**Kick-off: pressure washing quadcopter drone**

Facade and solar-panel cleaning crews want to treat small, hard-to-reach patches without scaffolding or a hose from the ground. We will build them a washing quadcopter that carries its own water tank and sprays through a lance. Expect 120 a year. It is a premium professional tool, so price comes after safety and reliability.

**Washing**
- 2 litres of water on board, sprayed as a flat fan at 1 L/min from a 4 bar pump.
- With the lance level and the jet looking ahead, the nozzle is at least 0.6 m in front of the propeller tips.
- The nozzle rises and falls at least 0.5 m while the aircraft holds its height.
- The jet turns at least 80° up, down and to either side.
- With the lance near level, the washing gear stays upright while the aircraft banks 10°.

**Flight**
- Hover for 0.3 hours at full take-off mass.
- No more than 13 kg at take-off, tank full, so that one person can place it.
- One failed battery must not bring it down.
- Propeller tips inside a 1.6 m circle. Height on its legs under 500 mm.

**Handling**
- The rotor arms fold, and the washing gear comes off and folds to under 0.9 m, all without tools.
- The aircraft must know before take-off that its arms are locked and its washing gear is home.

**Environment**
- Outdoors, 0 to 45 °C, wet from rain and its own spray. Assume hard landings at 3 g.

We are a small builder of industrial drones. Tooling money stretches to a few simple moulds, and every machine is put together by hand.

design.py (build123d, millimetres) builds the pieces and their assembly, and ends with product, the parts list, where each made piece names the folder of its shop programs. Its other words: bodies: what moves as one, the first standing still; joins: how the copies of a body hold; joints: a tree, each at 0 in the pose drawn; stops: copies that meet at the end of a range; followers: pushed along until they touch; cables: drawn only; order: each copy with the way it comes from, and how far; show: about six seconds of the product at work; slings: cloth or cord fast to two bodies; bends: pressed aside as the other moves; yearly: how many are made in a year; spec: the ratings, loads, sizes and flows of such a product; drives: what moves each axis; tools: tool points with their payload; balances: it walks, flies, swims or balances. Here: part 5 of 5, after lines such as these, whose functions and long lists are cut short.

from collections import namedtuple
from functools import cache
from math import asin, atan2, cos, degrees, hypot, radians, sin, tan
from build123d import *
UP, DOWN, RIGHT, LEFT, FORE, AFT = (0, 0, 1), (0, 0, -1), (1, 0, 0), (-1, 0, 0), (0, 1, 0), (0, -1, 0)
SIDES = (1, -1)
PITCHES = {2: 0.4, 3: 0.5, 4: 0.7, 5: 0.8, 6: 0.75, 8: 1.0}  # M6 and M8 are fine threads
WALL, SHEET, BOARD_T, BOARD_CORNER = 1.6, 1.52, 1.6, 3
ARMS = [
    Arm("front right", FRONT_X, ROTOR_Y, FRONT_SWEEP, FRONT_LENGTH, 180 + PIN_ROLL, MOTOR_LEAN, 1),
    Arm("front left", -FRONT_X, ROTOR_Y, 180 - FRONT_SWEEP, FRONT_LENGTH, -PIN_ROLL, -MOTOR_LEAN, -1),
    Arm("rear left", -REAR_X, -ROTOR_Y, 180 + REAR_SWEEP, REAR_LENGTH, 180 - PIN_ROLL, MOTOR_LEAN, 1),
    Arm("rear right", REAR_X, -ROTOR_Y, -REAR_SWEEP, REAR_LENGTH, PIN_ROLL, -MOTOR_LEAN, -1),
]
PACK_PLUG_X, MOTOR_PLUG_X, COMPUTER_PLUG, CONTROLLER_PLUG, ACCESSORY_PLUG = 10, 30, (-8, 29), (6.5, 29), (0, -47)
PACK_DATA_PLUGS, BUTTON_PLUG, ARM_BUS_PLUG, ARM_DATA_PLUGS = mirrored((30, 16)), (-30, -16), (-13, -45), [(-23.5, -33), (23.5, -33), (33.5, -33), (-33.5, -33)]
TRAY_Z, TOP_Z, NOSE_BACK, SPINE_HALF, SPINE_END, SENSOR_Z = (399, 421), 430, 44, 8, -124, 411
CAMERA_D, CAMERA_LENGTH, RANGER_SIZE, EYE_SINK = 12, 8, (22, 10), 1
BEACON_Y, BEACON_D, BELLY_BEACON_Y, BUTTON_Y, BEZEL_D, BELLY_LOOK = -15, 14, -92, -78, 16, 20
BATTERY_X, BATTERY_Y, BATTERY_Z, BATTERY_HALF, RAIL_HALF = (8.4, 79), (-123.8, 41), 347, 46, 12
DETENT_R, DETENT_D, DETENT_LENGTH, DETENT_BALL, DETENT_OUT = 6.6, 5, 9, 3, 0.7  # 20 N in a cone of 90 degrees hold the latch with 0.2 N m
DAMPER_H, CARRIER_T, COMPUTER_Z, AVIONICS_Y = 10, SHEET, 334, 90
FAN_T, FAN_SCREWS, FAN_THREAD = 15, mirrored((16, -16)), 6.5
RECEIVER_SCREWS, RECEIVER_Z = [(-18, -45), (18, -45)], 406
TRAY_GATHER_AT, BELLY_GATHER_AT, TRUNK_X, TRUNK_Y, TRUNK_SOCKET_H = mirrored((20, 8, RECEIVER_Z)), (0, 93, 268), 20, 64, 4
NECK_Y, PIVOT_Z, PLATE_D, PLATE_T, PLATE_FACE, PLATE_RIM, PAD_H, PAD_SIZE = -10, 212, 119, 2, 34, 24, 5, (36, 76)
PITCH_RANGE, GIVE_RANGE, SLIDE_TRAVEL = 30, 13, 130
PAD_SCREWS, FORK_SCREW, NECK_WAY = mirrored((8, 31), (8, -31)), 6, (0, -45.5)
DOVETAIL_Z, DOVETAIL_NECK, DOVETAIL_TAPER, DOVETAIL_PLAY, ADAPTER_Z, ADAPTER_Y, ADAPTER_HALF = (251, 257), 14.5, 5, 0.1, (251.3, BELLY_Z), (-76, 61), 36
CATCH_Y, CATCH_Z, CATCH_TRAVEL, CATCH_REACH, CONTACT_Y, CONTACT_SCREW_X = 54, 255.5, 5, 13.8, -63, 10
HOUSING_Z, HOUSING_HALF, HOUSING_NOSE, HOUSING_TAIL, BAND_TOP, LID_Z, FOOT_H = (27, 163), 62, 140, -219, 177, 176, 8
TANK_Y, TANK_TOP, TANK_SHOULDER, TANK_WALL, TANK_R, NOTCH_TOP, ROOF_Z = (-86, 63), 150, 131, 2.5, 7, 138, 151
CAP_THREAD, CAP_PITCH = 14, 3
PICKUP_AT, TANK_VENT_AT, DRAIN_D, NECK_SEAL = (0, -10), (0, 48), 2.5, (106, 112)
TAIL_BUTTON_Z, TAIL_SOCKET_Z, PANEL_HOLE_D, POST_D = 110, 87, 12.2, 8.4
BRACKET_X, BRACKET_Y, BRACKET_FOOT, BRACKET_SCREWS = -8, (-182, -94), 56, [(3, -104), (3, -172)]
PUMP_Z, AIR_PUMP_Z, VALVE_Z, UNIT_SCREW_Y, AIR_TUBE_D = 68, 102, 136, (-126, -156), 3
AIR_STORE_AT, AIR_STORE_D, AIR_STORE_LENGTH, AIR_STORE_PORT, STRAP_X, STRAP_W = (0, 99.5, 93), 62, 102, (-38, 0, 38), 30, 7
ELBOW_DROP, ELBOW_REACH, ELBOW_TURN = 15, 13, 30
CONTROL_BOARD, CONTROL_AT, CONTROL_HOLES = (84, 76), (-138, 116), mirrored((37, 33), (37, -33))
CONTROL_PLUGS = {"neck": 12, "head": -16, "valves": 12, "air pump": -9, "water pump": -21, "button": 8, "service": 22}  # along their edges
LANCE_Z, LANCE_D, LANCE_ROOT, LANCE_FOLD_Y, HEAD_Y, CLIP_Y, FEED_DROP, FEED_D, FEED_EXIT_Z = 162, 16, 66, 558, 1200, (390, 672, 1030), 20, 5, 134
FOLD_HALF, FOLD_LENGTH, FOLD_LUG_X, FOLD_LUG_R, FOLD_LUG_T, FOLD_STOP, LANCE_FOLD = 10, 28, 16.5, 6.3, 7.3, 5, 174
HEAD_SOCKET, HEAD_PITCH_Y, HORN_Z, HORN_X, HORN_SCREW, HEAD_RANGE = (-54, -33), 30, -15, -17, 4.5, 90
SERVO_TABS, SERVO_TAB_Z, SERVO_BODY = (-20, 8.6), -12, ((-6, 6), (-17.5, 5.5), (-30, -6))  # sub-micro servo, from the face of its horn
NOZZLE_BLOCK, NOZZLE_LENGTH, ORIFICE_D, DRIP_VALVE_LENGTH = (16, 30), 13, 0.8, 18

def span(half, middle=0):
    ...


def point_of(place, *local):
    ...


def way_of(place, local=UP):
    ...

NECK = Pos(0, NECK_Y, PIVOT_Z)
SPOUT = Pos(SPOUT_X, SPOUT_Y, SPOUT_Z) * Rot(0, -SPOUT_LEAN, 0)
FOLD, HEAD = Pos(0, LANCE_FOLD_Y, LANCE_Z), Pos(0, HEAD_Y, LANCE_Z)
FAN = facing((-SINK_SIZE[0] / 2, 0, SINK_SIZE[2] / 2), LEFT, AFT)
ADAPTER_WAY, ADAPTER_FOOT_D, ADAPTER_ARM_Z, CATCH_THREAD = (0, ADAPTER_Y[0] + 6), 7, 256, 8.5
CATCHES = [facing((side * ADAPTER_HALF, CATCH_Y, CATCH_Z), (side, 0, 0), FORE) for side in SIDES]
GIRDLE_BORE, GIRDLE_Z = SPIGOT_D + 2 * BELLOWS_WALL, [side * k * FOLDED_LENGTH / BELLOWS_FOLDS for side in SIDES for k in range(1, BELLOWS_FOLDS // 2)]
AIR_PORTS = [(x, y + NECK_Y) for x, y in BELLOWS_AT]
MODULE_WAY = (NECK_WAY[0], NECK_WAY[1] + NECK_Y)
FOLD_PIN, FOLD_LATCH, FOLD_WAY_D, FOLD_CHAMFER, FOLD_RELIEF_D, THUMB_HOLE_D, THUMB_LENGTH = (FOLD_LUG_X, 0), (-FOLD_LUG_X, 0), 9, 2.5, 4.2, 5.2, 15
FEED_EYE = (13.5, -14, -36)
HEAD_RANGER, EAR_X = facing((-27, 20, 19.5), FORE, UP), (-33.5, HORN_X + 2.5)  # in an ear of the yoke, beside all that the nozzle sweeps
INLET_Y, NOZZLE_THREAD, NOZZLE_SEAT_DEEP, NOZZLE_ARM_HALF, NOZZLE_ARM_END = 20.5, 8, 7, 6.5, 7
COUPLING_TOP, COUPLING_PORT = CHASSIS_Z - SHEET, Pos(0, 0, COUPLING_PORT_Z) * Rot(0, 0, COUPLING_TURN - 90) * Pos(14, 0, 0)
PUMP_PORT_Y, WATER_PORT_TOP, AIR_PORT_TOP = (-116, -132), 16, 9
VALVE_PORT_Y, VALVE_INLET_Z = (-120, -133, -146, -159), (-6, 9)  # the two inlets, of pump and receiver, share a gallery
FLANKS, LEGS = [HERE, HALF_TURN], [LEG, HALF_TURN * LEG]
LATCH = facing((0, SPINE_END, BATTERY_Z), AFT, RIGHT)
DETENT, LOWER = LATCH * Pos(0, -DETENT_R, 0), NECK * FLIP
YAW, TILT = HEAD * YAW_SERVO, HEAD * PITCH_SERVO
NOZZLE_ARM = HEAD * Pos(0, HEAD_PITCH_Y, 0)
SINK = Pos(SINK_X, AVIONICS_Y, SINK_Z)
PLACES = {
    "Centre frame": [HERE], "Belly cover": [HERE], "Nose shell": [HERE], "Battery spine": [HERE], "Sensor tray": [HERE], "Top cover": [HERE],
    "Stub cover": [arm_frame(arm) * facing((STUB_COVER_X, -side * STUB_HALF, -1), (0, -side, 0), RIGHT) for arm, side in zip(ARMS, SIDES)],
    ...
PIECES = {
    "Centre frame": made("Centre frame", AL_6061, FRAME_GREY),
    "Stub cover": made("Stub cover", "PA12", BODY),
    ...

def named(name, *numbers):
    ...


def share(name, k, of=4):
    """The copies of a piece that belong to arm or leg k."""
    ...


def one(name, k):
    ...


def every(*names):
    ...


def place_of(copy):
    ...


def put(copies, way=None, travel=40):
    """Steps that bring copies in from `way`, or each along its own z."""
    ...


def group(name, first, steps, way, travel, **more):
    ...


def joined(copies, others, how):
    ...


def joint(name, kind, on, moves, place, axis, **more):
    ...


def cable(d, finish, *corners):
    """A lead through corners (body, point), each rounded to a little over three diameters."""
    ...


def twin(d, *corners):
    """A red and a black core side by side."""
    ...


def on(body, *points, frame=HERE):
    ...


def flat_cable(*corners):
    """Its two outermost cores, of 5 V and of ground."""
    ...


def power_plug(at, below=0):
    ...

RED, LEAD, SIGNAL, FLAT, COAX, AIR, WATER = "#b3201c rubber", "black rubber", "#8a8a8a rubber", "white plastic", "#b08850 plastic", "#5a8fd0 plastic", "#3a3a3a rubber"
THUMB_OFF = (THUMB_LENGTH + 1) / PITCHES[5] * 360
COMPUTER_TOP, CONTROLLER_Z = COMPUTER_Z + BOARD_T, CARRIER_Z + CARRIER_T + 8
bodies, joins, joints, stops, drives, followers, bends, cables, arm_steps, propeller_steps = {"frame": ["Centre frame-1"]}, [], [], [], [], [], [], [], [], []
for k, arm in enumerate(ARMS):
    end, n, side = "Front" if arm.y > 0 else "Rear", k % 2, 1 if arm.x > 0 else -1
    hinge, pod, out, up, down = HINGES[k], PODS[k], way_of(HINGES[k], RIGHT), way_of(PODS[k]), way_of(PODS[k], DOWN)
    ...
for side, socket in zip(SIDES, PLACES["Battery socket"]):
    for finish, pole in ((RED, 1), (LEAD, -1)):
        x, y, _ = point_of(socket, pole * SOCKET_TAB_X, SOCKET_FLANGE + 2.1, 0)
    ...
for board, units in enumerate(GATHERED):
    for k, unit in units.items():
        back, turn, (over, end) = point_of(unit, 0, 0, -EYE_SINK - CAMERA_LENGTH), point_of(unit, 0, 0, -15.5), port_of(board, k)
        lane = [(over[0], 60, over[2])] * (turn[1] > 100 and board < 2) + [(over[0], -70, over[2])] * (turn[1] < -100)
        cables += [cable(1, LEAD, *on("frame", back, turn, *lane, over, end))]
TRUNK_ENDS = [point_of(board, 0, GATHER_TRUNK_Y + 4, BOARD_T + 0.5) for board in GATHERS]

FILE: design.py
cables += [
    *[core for end in TRUNK_ENDS[:2] for core in flat_cable(end, (end[0], TRUNK_Y, end[2]), (end[0], TRUNK_Y, COMPUTER_TOP + TRUNK_SOCKET_H))],
    *flat_cable(TRUNK_ENDS[2], (0, 61, TRUNK_ENDS[2][2]), (TRUNK_X, 60.8, 292), (TRUNK_X, 60.8, 306), (TRUNK_X, TRUNK_Y, 320), (TRUNK_X, TRUNK_Y, COMPUTER_Z - TRUNK_SOCKET_H)),
    cable(2.5, RED, *on("frame", power_plug(COMPUTER_PLUG), power_plug(COMPUTER_PLUG, 17), (5, 52, 270), (5, 52, COMPUTER_TOP - 0.8), (5, 62, COMPUTER_TOP - 0.8))),
    cable(2.2, SIGNAL, *on("frame", power_plug(ARM_BUS_PLUG), power_plug(ARM_BUS_PLUG, 14), (-9, 56, 273.4), (-9, 56, CONTROLLER_Z), (-9, AVIONICS_Y - 21, CONTROLLER_Z))),
    cable(2.5, RED, *on("frame", power_plug(CONTROLLER_PLUG), power_plug(CONTROLLER_PLUG, 17), (-5, 52, 270), (-5, 52, CONTROLLER_Z - 4), (-5, AVIONICS_Y - 21, CONTROLLER_Z - 4))),
    *twin(1, *on("frame", (0, BUTTON_Y, TOP_Z - 14), (0, BUTTON_Y, 410), (26, BUTTON_Y + 10, 410), (39, -24, 404), (39, 44, 404), (14, 55, 404), (14, 55, 272), power_plug(BUTTON_PLUG, 15), power_plug(BUTTON_PLUG))),
    cable(2, SIGNAL, *on("frame", (0, AVIONICS_Y, CONTROLLER_Z + 8), (0, AVIONICS_Y, COMPUTER_Z))),
    *twin(1.2, *on("frame", (0, RECEIVER_SCREWS[0][1] + 17, RECEIVER_Z + 0.8), (0, 54, RECEIVER_Z + 0.8), (0, 54, CONTROLLER_Z + 5), (0, AVIONICS_Y - 21, CONTROLLER_Z + 5))),
    *twin(1, *on("frame", (-18, -9, FAN_T), (-18, -9, FAN_T + 3.9), (-11, -20, FAN_T + 3.9), frame=SINK * FAN)),
    cable(3.5, LEAD, *on("frame", power_plug(ACCESSORY_PLUG), power_plug(ACCESSORY_PLUG, 10), (0, ADAPTER_WAY[1], 267), (0, ADAPTER_WAY[1], DOVETAIL_Z[1] + 3 * DOVETAIL_PLAY))),
]

CONTROL_X, CONTROL_TOP, CONTROL_FOOT, CONTROL_BACK = BRACKET_X - 8 - BOARD_T - 1.5, CONTROL_AT[1] + CONTROL_BOARD[1] / 2 - 2, CONTROL_AT[1] - CONTROL_BOARD[1] / 2 + 2, CONTROL_AT[0] - CONTROL_BOARD[0] / 2 + 2
WATER_PORT_X, AIR_PORT_X, VALVE_X, FEED_Z = BRACKET_X + 38, BRACKET_X + 30, BRACKET_X + 5.5, LANCE_Z - FEED_DROP
STORE_PORT, ROOF_RUN_Z, (PUMP_INLET_Z, STORE_INLET_Z) = point_of(Pos(AIR_STORE_AT), *AIR_STORE_PORT), ROOF_Z + 3.6, (VALVE_Z + z for z in VALVE_INLET_Z)
PLUG_Y, PLUG_Z = ({name: middle + way * along for name, along in CONTROL_PLUGS.items()} for middle, way in zip(CONTROL_AT, (-1, 1)))


def down_the_lance(x):
    plug = PLUG_Y["head"] + 1.5 * x
    inside = on("module", (CONTROL_X, plug, CONTROL_TOP), (CONTROL_X, plug, 160 - x), (x - 14, -84, 157), (x - 14, 36, 157), (x, 60, LANCE_Z), (x, LANCE_FOLD_Y - 40, LANCE_Z))
    return inside + on("lance", (x, LANCE_FOLD_Y + 40, LANCE_Z))


def air_line(port, elbow, run):
    """From a valve's port forward under the chassis, and straight into an elbow from `run` before its axis."""
    x, _, z = point_of(elbow, run, 0, ELBOW_DROP)
    return cable(AIR_TUBE_D, AIR, *on("module", (VALVE_X, port, VALVE_Z + 16), (VALVE_X, port, 164.5), (max(x, VALVE_X), -93, 164.5), (x, -77, z)), *on("module", (run, 0, ELBOW_DROP), (ELBOW_REACH, 0, ELBOW_DROP), frame=elbow))


cables += [
    # The neck's lead lies in a loop of 92 between the plates, which part by 86 there
    cable(3, LEAD, *on("mount", (*NECK_WAY, PLATE_FACE), (*NECK_WAY, 22), frame=NECK), *on("cross", (0, -22.5, 22), (0, -22.5, -22), frame=NECK),
          *on("module", (*MODULE_WAY, PIVOT_Z - 22), (0, MODULE_WAY[1], 164), (CONTROL_X + 3, -72, 164), (CONTROL_X, PLUG_Y["neck"], 164), (CONTROL_X, PLUG_Y["neck"], CONTROL_TOP))),
    *twin(1.2, *down_the_lance(-2), *on("lance", (0, -36, 0), (0, -36, -25), (0, -25, -39), (0, SERVO_BODY[1][0], -39), frame=HEAD)),
    *twin(1.2, *down_the_lance(0), *on("lance", (0, -32, 0), frame=HEAD), *on("head", (0, -1, 0), (9, 1, 0), (9, HEAD_PITCH_Y + SERVO_BODY[1][0], 0), frame=HEAD)),
    *twin(1, *down_the_lance(2), *on("lance", (0, -32, 1.6), frame=HEAD), *on("head", (0, 0, 1.6), frame=HEAD), *on("head", (0, 23, -15), (0, 0, -15), (0, 0, -EYE_SINK - CAMERA_LENGTH), frame=HEAD * HEAD_RANGER)),
    *[cable(2.2, RED, *on("module", (CONTROL_X, CONTROL_BACK, z), (CONTROL_X, -196, z), (x, -196, to), (x, y, to)))
      for z, x, y, to in ((PLUG_Z["water pump"], 14, -183, PUMP_Z), (PLUG_Z["air pump"], 10, -183, AIR_PUMP_Z - 3), (PLUG_Z["valves"], -2, -168, VALVE_Z))],
    *[cable(1.6, SIGNAL, *on("module", (CONTROL_X, y, CONTROL_FOOT), (CONTROL_X, y, 68), (CONTROL_X + 3, -190, 68), (-4, -192, z), (0, HOUSING_TAIL + 14.7, z)))
      for y, z in ((PLUG_Y["button"], TAIL_BUTTON_Z), (PLUG_Y["service"], TAIL_SOCKET_Z))],
    cable(AIR_TUBE_D, AIR, *on("module", (AIR_PORT_X, PUMP_PORT_Y[0], AIR_PUMP_Z + AIR_PORT_TOP), (AIR_PORT_X, PUMP_PORT_Y[0], AIR_PUMP_Z + 17), (AIR_PORT_X - 8, -96, VALVE_Z - 12), (VALVE_X, -96, PUMP_INLET_Z), (VALVE_X, -110, PUMP_INLET_Z))),
    cable(AIR_TUBE_D, AIR, *on("module", STORE_PORT, (*STORE_PORT[:2], ROOF_RUN_Z), (STORE_PORT[0], 30, ROOF_RUN_Z), (VALVE_X, -70, ROOF_RUN_Z), (VALVE_X, -93, ROOF_RUN_Z), (VALVE_X, -104, STORE_INLET_Z), (VALVE_X, -110, STORE_INLET_Z))),
    *[air_line(port, elbow, run) for port, elbow, run in zip(VALVE_PORT_Y, PLACES["Air elbow"], (32, 32, 22, 22))],
    cable(FEED_D, WATER, *on("module", (0, 0, 0), (10, 0, 0), frame=Pos(*PICKUP_AT, 0) * COUPLING_PORT),
          *on("module", (6, -70, TANK_TOP + 9), (6, -98, TANK_TOP + 9), (WATER_PORT_X, PUMP_PORT_Y[1], TANK_TOP + 9), (WATER_PORT_X, PUMP_PORT_Y[1], PUMP_Z + WATER_PORT_TOP))),
    cable(FEED_D, WATER, *on("module", (WATER_PORT_X, PUMP_PORT_Y[0], PUMP_Z + WATER_PORT_TOP), (WATER_PORT_X, PUMP_PORT_Y[0], 120), (44, PUMP_PORT_Y[0], 156.5), (44, 68, 156.5), (36, 88, 147), (0, 110, FEED_EXIT_Z), (0, 215, FEED_EXIT_Z),
                             (0, 300, FEED_Z), (0, CLIP_Y[0] + 20, FEED_Z)), *on("lance", (0, CLIP_Y[1] - 20, FEED_Z), (0, CLIP_Y[2] + 20, FEED_Z)),
          *on("lance", (FEED_EYE[0], -70, FEED_EYE[2]), (FEED_EYE[0], 8, FEED_EYE[2]), frame=HEAD), *on("head", (70, 28, -26), frame=HEAD),
          *on("nozzle", (60, INLET_Y, 0), (NOZZLE_ARM_END + DRIP_VALVE_LENGTH, INLET_Y, 0), frame=NOZZLE_ARM)),  # from the eye on, a free loop that is long enough for all of the head's range
]

bodies |= {
    "latch": ["Battery latch-1"], "detent": ["Detent ball-1"], "right battery": ["Battery-1"], "left battery": ["Battery-2"], "right catch": ["Catch pin-1"], "left catch": ["Catch pin-2"],
    "mount": every("Slide plate", "Slide screw", "Upper gimbal plate", "Upper fork screw", "Module plug", "Plug screw", "Air bellows", "Bellows tie", "Cap screw, thread sealant", "Neck boot") + ["Gimbal fork-1", "Boot clamp-1", "Slit grommet-1"] + named("Gimbal bush", 1, 2)
    + [copy for name in ("Bellows cap", "Bellows clamp", "Bellows girdle", "Stop post") for copy in share(name, 0, 2)],
    "cross": every("Gimbal cross", "Gimbal pin"),
    "module": every(
        "Chassis", "Lower gimbal plate", "Lower fork screw", "Air elbow", "Neck screw", "Pump bracket", "Housing", "Rim band", "Housing lid", "Tank", "Clinch nut", "Bracket screw, thread lock", "Water pump", "Air pump",
        "Valve block", "Air receiver", "Air strap", "Strap screw", "Unit screw", "Board standoff", "Control board", "Control board screw", "Lid gasket", "Neck gasket", "Lid screw", "Tank rivet nut", "Tank screw", "Suction pipe", "Tank vent", "Filler neck",
        "Lance clamp", "Clamp screw", "Inner lance tube", "Lance plug", "Inner fold half", "Service socket", "Tank coupling", "Coupling O-ring", "Coupling screw")
    + ["Fold bush-1", "Gimbal fork-2", "Boot clamp-2", "Power button-2", "Tube clip-1", "Grommet-1", "Slit grommet-2"] + named("Panel nut", 2, 3) + named("Gimbal bush", 3, 4)
    + [copy for name in ("Bellows cap", "Bellows clamp", "Bellows girdle", "Stop post") for copy in share(name, 1, 2)],
    "thumb screw": ["Fold thumb screw-1"], "cap": ["Filler cap-1"],
    "lance": every("Outer lance tube", "Outer fold half", "Head bracket", "Fold screw", "Fold disc springs") + ["Fold bush-2", "Servo case-1"] + named("Tube clip", 2, 3) + named("Servo screw", 1, 2),
    "head": every("Head yoke", "Yoke screw") + ["Servo horn-1", "Servo case-2", "Range sensor-7"] + named("Servo screw", 3, 4),
    "nozzle": every("Nozzle arm", "Nozzle seal", "Nozzle", "Anti-drip valve", "Nozzle arm screw") + ["Servo horn-2"],
}
CATCHES_OUT = {"right catch": CATCH_TRAVEL, "left catch": CATCH_TRAVEL}  # either pin alone holds the module
joints += [
    joint("battery latch", "hinge", "frame", "latch", LATCH, DOWN, range=[0, 90], holds_by=["Detent ball-1", "Battery latch-1"]),
    joint("detent", "slide", "frame", "detent", DETENT, DOWN, range=[0, DETENT_OUT]),
    *[joint(f"{word} battery", "slide", "frame", f"{word} battery", Pos(side * SPINE_HALF, -40, BATTERY_Z), AFT, range=[0, 165], after={"battery latch": 90}, comes_out=True) for word, side in (("right", 1), ("left", -1))],
    *[joint(name, "slide", "frame", name, CATCHES[k], UP, range=[0, CATCH_TRAVEL], holds_by=[one("Catch body", k), one("Catch pin", k)]) for k, name in enumerate(CATCHES_OUT)],
    joint("module slide", "slide", "frame", "mount", Pos(0, NECK_Y, DOVETAIL_Z[0] + 3), FORE, range=[0, SLIDE_TRAVEL], after=CATCHES_OUT, comes_out=True, holds_by=["Catch pin-1", "Slide plate-1"]),
    joint("lance pitch", "hinge", "mount", "cross", NECK, RIGHT, range=span(PITCH_RANGE)),
    joint("gimbal give", "hinge", "cross", "module", NECK, FORE, range=span(GIVE_RANGE)),
    joint("filler cap", "screw", "module", "cap", SPOUT, UP, pitch=CAP_PITCH, range=[0, (CAP_THREAD + 1) / CAP_PITCH * 360], comes_out=True),
    joint("thumb screw", "screw", "lance", "thumb screw", FOLD * Pos(*FOLD_LATCH), UP, pitch=PITCHES[5], range=[0, THUMB_OFF], comes_out=True),
    joint("lance fold", "hinge", "module", "lance", FOLD * Pos(*FOLD_PIN), DOWN, range=[0, LANCE_FOLD], after={"thumb screw": THUMB_OFF, **CATCHES_OUT, "module slide": SLIDE_TRAVEL}, holds_by=["Fold disc springs-1", "Inner fold half-1"]),
    joint("head yaw", "hinge", "lance", "head", YAW, UP, range=span(HEAD_RANGE)),
    joint("head pitch", "hinge", "head", "nozzle", TILT, DOWN, range=span(HEAD_RANGE)),
]
stops += [{"joint": "battery latch", "at": angle, "between": ["Battery latch-1", "Latch pin-1"]} for angle in (0, 90)]
stops += [{"joint": "module slide", "at": 0, "between": ["Slide plate-1", "Belly adapter-1"]}]
stops += [{"joint": "lance fold", "at": angle, "between": ["Outer fold half-1", "Inner fold half-1"]} for angle in (0, LANCE_FOLD)]
stops += [{"joint": "lance pitch", "at": angle, "between": named("Stop post", *pair)} for angle, pair in ((PITCH_RANGE, (1, 6)), (-PITCH_RANGE, (3, 8)))]
stops += [{"joint": "gimbal give", "at": angle, "between": named("Stop post", *pair)} for angle, pair in ((GIVE_RANGE, (2, 5)), (-GIVE_RANGE, (1, 6)))]
# At full pitch two bellows (1.5 N/mm each) push at a lever of 23 and leave, against all four's spring and the boot's 0.8 N m, 6.2 N m at 3 bar and 8.0 at the pump's 3.5. Level, the tie keeps them straight to 3 bar, past their peak torque.
# There the lance and a full tank ask 3.8 N m, or 2.2 bar and 260 cm3 of free air. The receiver gives 300 between 3.5 and 2.4 bar, so a stroke takes 2 s; the pump refills it in 8.
# Without power the valves stay shut, and without air the lance sags 12 degrees.
# All four serve both axes, and each axis has its whole range only with the other at 0
drives += [
    {"joint": "lance pitch", "by": ["Air bellows-1", "Lower gimbal plate-1"], "rated": 6.2, "peak": 8.0, "speed": 15, "with": "gimbal give"},
    {"joint": "gimbal give", "by": ["Air bellows-2", "Lower gimbal plate-1"], "rated": 6.2, "peak": 8.0, "speed": 15, "with": "lance pitch"},
    {"joint": "head yaw", "by": ["Servo case-1", "Servo horn-1"], "rated": 0.3, "peak": 0.45, "speed": 60},
    {"joint": "head pitch", "by": ["Servo case-2", "Servo horn-2"], "rated": 0.3, "peak": 0.45, "speed": 60},
]

TRAY_SENSORS = named("Camera", *range(1, 10)) + named("Range sensor", 1, 2, 3, 4)
TOP_SENSORS, BELLY_SENSORS = ["Camera-10", "Camera-11", "Range sensor-5", "Beacon-1"], ["Camera-12", "Camera-13", "Range sensor-6", "Beacon-2"]
joins += joined(TRAY_SENSORS, "Sensor tray-1", "glue") + joined(TOP_SENSORS, "Top cover-1", "glue") + joined(BELLY_SENSORS, "Belly cover-1", "glue")

joins += [["Range sensor-7", "Head yoke-1", "glue"], ["Duct gasket-1", "Vision computer-1", "glue"], *joined(named("Socket gasket"), "Nose shell-1", "glue"), *joined(every("Suction pipe", "Tank vent", "Filler neck"), "Tank-1", "weld")]
joins += joined(["Latch pin-1", "Detent body-1"], "Battery spine-1", "glue") + [["Insert M4-1", "Battery spine-1", "press"]]  # all knurled inserts are melted in
joins += [["Flight controller-1", "Inertial carrier-1", "glue"]]  # double-sided foam tape
joins += joined(named("Gimbal bush"), named("Gimbal fork", 1, 1, 2, 2), "press") + joined(named("Tank rivet nut"), "Tank-1", "crimp") + joined(named("Board standoff"), "Pump bracket-1", "press")
joins += joined(named("Clinch nut"), ["Chassis-1"] * 14 + ["Pump bracket-1"] * 2, "press") + joined(named("Lance clamp"), "Inner lance tube-1", "clamp")
joins += joined(named("Bellows clamp"), named("Air bellows") * 2, "clamp") + joined(named("Boot clamp"), "Neck boot-1", "clamp")  # they go on loose, and are crimped on the caps and rims
joins += joined(named("Bellows girdle"), named("Air bellows") * len(GIRDLE_Z), "tie")  # each moves with its fold, though listed with the nearer plate
joins += joined(named("Aerial coupling"), "Centre frame-1", "press") + joined(named("Stub cover"), "Centre frame-1", "glue") + joined(named("Air strap"), "Air receiver-1", "glue")
joins += joined(every("Grommet", "Slit grommet"), ["Housing-1", "Sensor tray-1", "Upper gimbal plate-1", "Lower gimbal plate-1", "Belly cover-1"], "press")  # the tray's is sealed round its leads with silicone
joins += joined(every("Lance plug", "Fold bush"), ["Inner lance tube-1", "Inner fold half-1", "Outer fold half-1"], "press")
# Lance and legs are bonded in jigs, which set the head upright and the skids level
joins += joined(["Inner fold half-1", "Tube clip-1"], "Inner lance tube-1", "glue") + joined(["Outer fold half-1", "Head bracket-1", "Tube clip-2", "Tube clip-3"], "Outer lance tube-1", "glue")

leg_steps = []
for k, leg in enumerate(LEGS):
    socket, strut, tee, skid, inserts = one("Leg socket", k), one("Leg strut", k), one("Skid tee", k), one("Skid tube", k), named("Insert M4", 2 * k + 2, 2 * k + 3)
    joins += joined([tee, one("Leg collar", k)], strut, "glue") + [[skid, tee, "glue"]] + joined(share("Skid cap", k, 2), skid, "press") + joined(inserts, socket, "press")
    leg_steps += group(f"leg socket {k + 1}", socket, put(inserts), way_of(FLANKS[k], RIGHT), 20) + put(share("Leg socket screw", k, 2))
    caps = [s for cap in share("Skid cap", k, 2) for s in put(cap, way_of(place_of(cap), DOWN))]
    leg_steps += group(f"leg {k + 1}", tee, put(skid, FORE, 200) + caps + put(strut) + put(one("Leg collar", k), travel=60), way_of(leg, DOWN), 45) + put(share("Collar screw", k, 2))

fuselage_steps = [
    {"put": ["Centre frame-1"]}, *put(every("Aerial coupling", "Stub cover")), *put(every("Damper", "Computer post")), *put(named("Deck screw")), *put("Inertial carrier-1", travel=50), *put(named("Carrier screw")), *put("Flight controller-1", travel=50),
    *group("computer", "Vision computer-1", put("Heat sink-1") + put(named("Sink screw")) + put("Fan-1") + put(named("Fan screw")), UP, 40), *put(named("Computer screw")),
    *put("Duct gasket-1", travel=50), *put("Deck gasket-1", travel=90),
    *group("nose", "Nose shell-1", [{"put": named("Battery socket"), "path": [[0, 13.4, 0], [0, 0, -20], [0, 1.9, 0], [0, 0, -60]]}, *put(named("Socket screw"), travel=12), *put(named("Socket gasket"))], UP, 100),
    *group("spine", "Battery spine-1", put(["Insert M4-1", "Latch pin-1"]) + put(["Detent body-1", "Detent ball-1"]), UP, 100), *put(named("Shell screw")), *put("Brow gasket-1"),
    *group("tray", "Sensor tray-1", put(TRAY_SENSORS, travel=15) + put("Grommet-2") + put(["Satellite receiver-1", *named("Sensor board", 1, 2)])
           + put(named("Receiver screw") + named("Sensor board screw", 1, 2, 3, 4)), UP, 30), *put(named("Tray screw")), *put("Cover gasket-1"),
    *group("top", "Top cover-1", put(TOP_SENSORS) + put("Power button-1") + put("Panel nut-1"), UP, 20), *put(named("Cover screw")),
    *put("Power board-1"), *put(named("Power board screw")),
]
belly_steps = [
    *put("Belly gasket-1", DOWN), *group("belly", "Belly cover-1", put(BELLY_SENSORS) + put(["Slit grommet-3", "Sensor board-3"]) + put(named("Sensor board screw", 5, 6)), DOWN, 20), *put(named("Belly screw")),
    *group("adapter", "Belly adapter-1", put("Accessory socket-1", DOWN) + put(named("Accessory socket screw")) + put(every("Catch body", "Catch pin")), DOWN, 25), *put(named("Adapter screw")),
]
head_steps = [
    *put(["Servo case-1", "Servo horn-1"], UP), *put(named("Servo screw", 1, 2)), *put("Head yoke-1", UP, 50), *put(named("Yoke screw"), travel=50), *put("Range sensor-7"),
    *put(["Servo case-2", "Servo horn-2"], LEFT), *put(named("Servo screw", 3, 4)),
    *group("nozzle", "Nozzle arm-1", put("Nozzle seal-1") + put("Nozzle-1") + put("Anti-drip valve-1"), LEFT, 45), *put(named("Nozzle arm screw")),
]
module_steps = [
    *put(named("Clinch nut", *range(1, 15))), *put("Tank coupling-1", DOWN), *put(named("Coupling screw")),
    *group("pumps", "Pump bracket-1", [
        *put(named("Clinch nut", 15, 16), travel=10), *put(named("Board standoff"), RIGHT), *put(every("Water pump", "Air pump", "Valve block"), RIGHT), *put(named("Unit screw")),
        *put("Control board-1"), *put(named("Control board screw"))], DOWN, 30),
    *put(named("Bracket screw, thread lock")), *put(named("Lance clamp"), DOWN), *put(named("Clamp screw", 2, 4)),
    *put("Rim band-1"), *group("inner lance", "Inner fold half-1", put("Fold bush-1", FORE) + put("Inner lance tube-1", AFT) + put("Tube clip-1", AFT, 340) + put("Lance plug-1", AFT), FORE, 90), *put(named("Clamp screw", 1, 3)),
    *group("receiver", "Air receiver-1", put("Air strap-2", RIGHT, 100) + put("Air strap-1", RIGHT), DOWN, 30), *put(named("Strap screw")),
    *put("Lid gasket-1"), *put("Housing lid-1"), *put(named("Lid screw")), *put("Neck gasket-1"),
    *group("lower plate", "Lower gimbal plate-1", [
        *put("Slit grommet-2"), *put(named("Stop post", 5, 6, 7, 8)),
        *group("lower fork", "Gimbal fork-2", [{"put": [bush], "path": [[0, y, 0], [30, 0, 0]]} for bush, y in (("Gimbal bush-3", -7), ("Gimbal bush-4", 7))], UP, 20), *put(named("Lower fork screw"))], UP, 30),
    *put(named("Neck screw")), *put("Gimbal cross-1"), *put(named("Gimbal pin", 3, 4)),
    *group("upper fork", "Gimbal fork-1", [{"put": [bush], "path": [[x, 0, 0], [0, 30, 0]]} for bush, x in (("Gimbal bush-1", -7), ("Gimbal bush-2", 7))], UP, 30), *put(named("Gimbal pin", 1, 2)),
    *group("bellows", "Bellows tie-1", [  # each bellows is pinched lengthwise and drawn halfway through its eye
        *put(named("Air bellows")), {"put": named("Bellows girdle"), "in_place": "wound"}, *put(named("Bellows clamp"), travel=12),
        *put(share("Bellows cap", 0, 2), UP, 12), *put(share("Bellows cap", 1, 2), DOWN, 12)], UP, 70), *put(named("Air elbow")),
    *group("upper plate", "Upper gimbal plate-1", put("Slit grommet-1") + put(named("Stop post", 1, 2, 3, 4)), UP, 50), *put(named("Cap screw, thread sealant")), *put("Module plug-1"), *put(named("Plug screw")),
    *group("boot", "Neck boot-1", put(named("Boot clamp"), travel=12), UP, 95), *put("Slide plate-1"), *put(named("Slide screw")), *put(named("Upper fork screw")),
    *group("housing", "Housing-1", put(["Power button-2", "Service socket-1", "Grommet-1"]) + [{"put": [nut], "path": [[0, 20, 0], [0, 0, 110]]} for nut in named("Panel nut", 3, 2)], DOWN, 140),
    *group("tank", "Tank-1", put(named("Tank rivet nut")) + put("Suction pipe-1", travel=130) + put("Coupling O-ring-1") + put("Tank vent-1") + put("Filler neck-1") + put("Filler cap-1"), DOWN, 150), *put(named("Tank screw"), travel=90),
    *group("outer lance", "Outer fold half-1", put("Fold bush-2", AFT) + put("Outer lance tube-1") + put("Tube clip-2", FORE, 520) + put("Tube clip-3", FORE, 160) + group("head", "Head bracket-1", head_steps, FORE, 25), FORE, 30),
    *put("Fold disc springs-1"), *put("Fold screw-1"), *put("Fold thumb screw-1"),
]
flows = [
    {"of": "water", "bar": 0, "in": point_of(SPOUT, 0, 0, -6), "out": point_of(Pos(*PICKUP_AT, 0) * COUPLING_PORT, -2, 0, 0), "bore": 3},
    {"of": "water", "bar": 4, "in": point_of(place_of("Anti-drip valve-1"), 0, 0, DRIP_VALVE_LENGTH - 2), "out": point_of(place_of("Nozzle-1"), 0, 0, NOZZLE_LENGTH - 1.2), "bore": ORIFICE_D},
    *[{"of": "air", "bar": 3.5, "in": point_of(elbow, ELBOW_REACH - 2, 0, ELBOW_DROP), "out": (*port, PIVOT_Z), "bore": 1.5} for elbow, port in zip(PLACES["Air elbow"], AIR_PORTS)],
]
HOVER = [f"{arm.name} rotor" for arm in ARMS]


def flying(turns, seconds, **aim):
    return {"move": {**{rotor: 360 * turns for rotor in HOVER}, **{name.replace("_", " "): angle for name, angle in aim.items()}}, "seconds": seconds, "steady": True}


product = {
    "name": "Washing quadcopter drone with tank and spray lance",
    "yearly": 120,
    "pieces": PIECES,
    "bodies": bodies,
    "joins": joins,
    "joints": joints,
    "stops": stops,
    "drives": drives,
    "followers": [{"joint": "detent", "between": ["Detent ball-1", "Battery latch-1"], "toward": -1}, *followers],
    "bends": bends,
    "slings": [[copy, "mount", "module"] for copy in every("Air bellows", "Neck boot")],  # clamped to both plates, though listed on the upper one
    "cables": cables,
    "order": [
        *fuselage_steps, *arm_steps, *belly_steps, *leg_steps, *put(named("Battery"), AFT, 170), *put("Battery latch-1"), *put("Latch screw-1"),
        *group("module", "Chassis-1", module_steps, FORE, 420, aside={pin: (side * CATCH_TRAVEL, 0, 0) for pin, side in zip(named("Catch pin"), SIDES)}), *propeller_steps],
    "tools": [{"on": "Tank-1", "at": (0, sum(TANK_Y) / 2, HOUSING_Z[0]), "payload_kg": 2}, {"on": "Nozzle-1", "at": point_of(place_of("Nozzle-1"), 0, 0, NOZZLE_LENGTH), "payload_kg": 0.03}],
    "balances": True,
    "show": [
        flying(1, 0.5), flying(5, 1.7, lance_pitch=24, head_pitch=30, head_yaw=-60), flying(9, 2.1, lance_pitch=-6, head_pitch=-65, head_yaw=60),
        flying(11, 1.1, lance_pitch=0, head_pitch=-20, head_yaw=0, gimbal_give=10), flying(13, 0.8, head_pitch=0, gimbal_give=0)],
    # The take-off limit is 11.8 kg: the robot as built, with its leads and a full tank. Watts, hours and rpm are for the hover at that limit.
    "spec": {"grams": 8270, "volts": 44.8, "watts": 1620, "run_hours": 0.3, "use": "outdoor, wet", "celsius": [0, 45], "rpm": 3500, "size": [None, None, 437], "flows": flows,
             "loads": [{"in": "Nozzle arm-1", "bar": 4}, {"in": "Air bellows-1", "bar": 3.5}]},
}
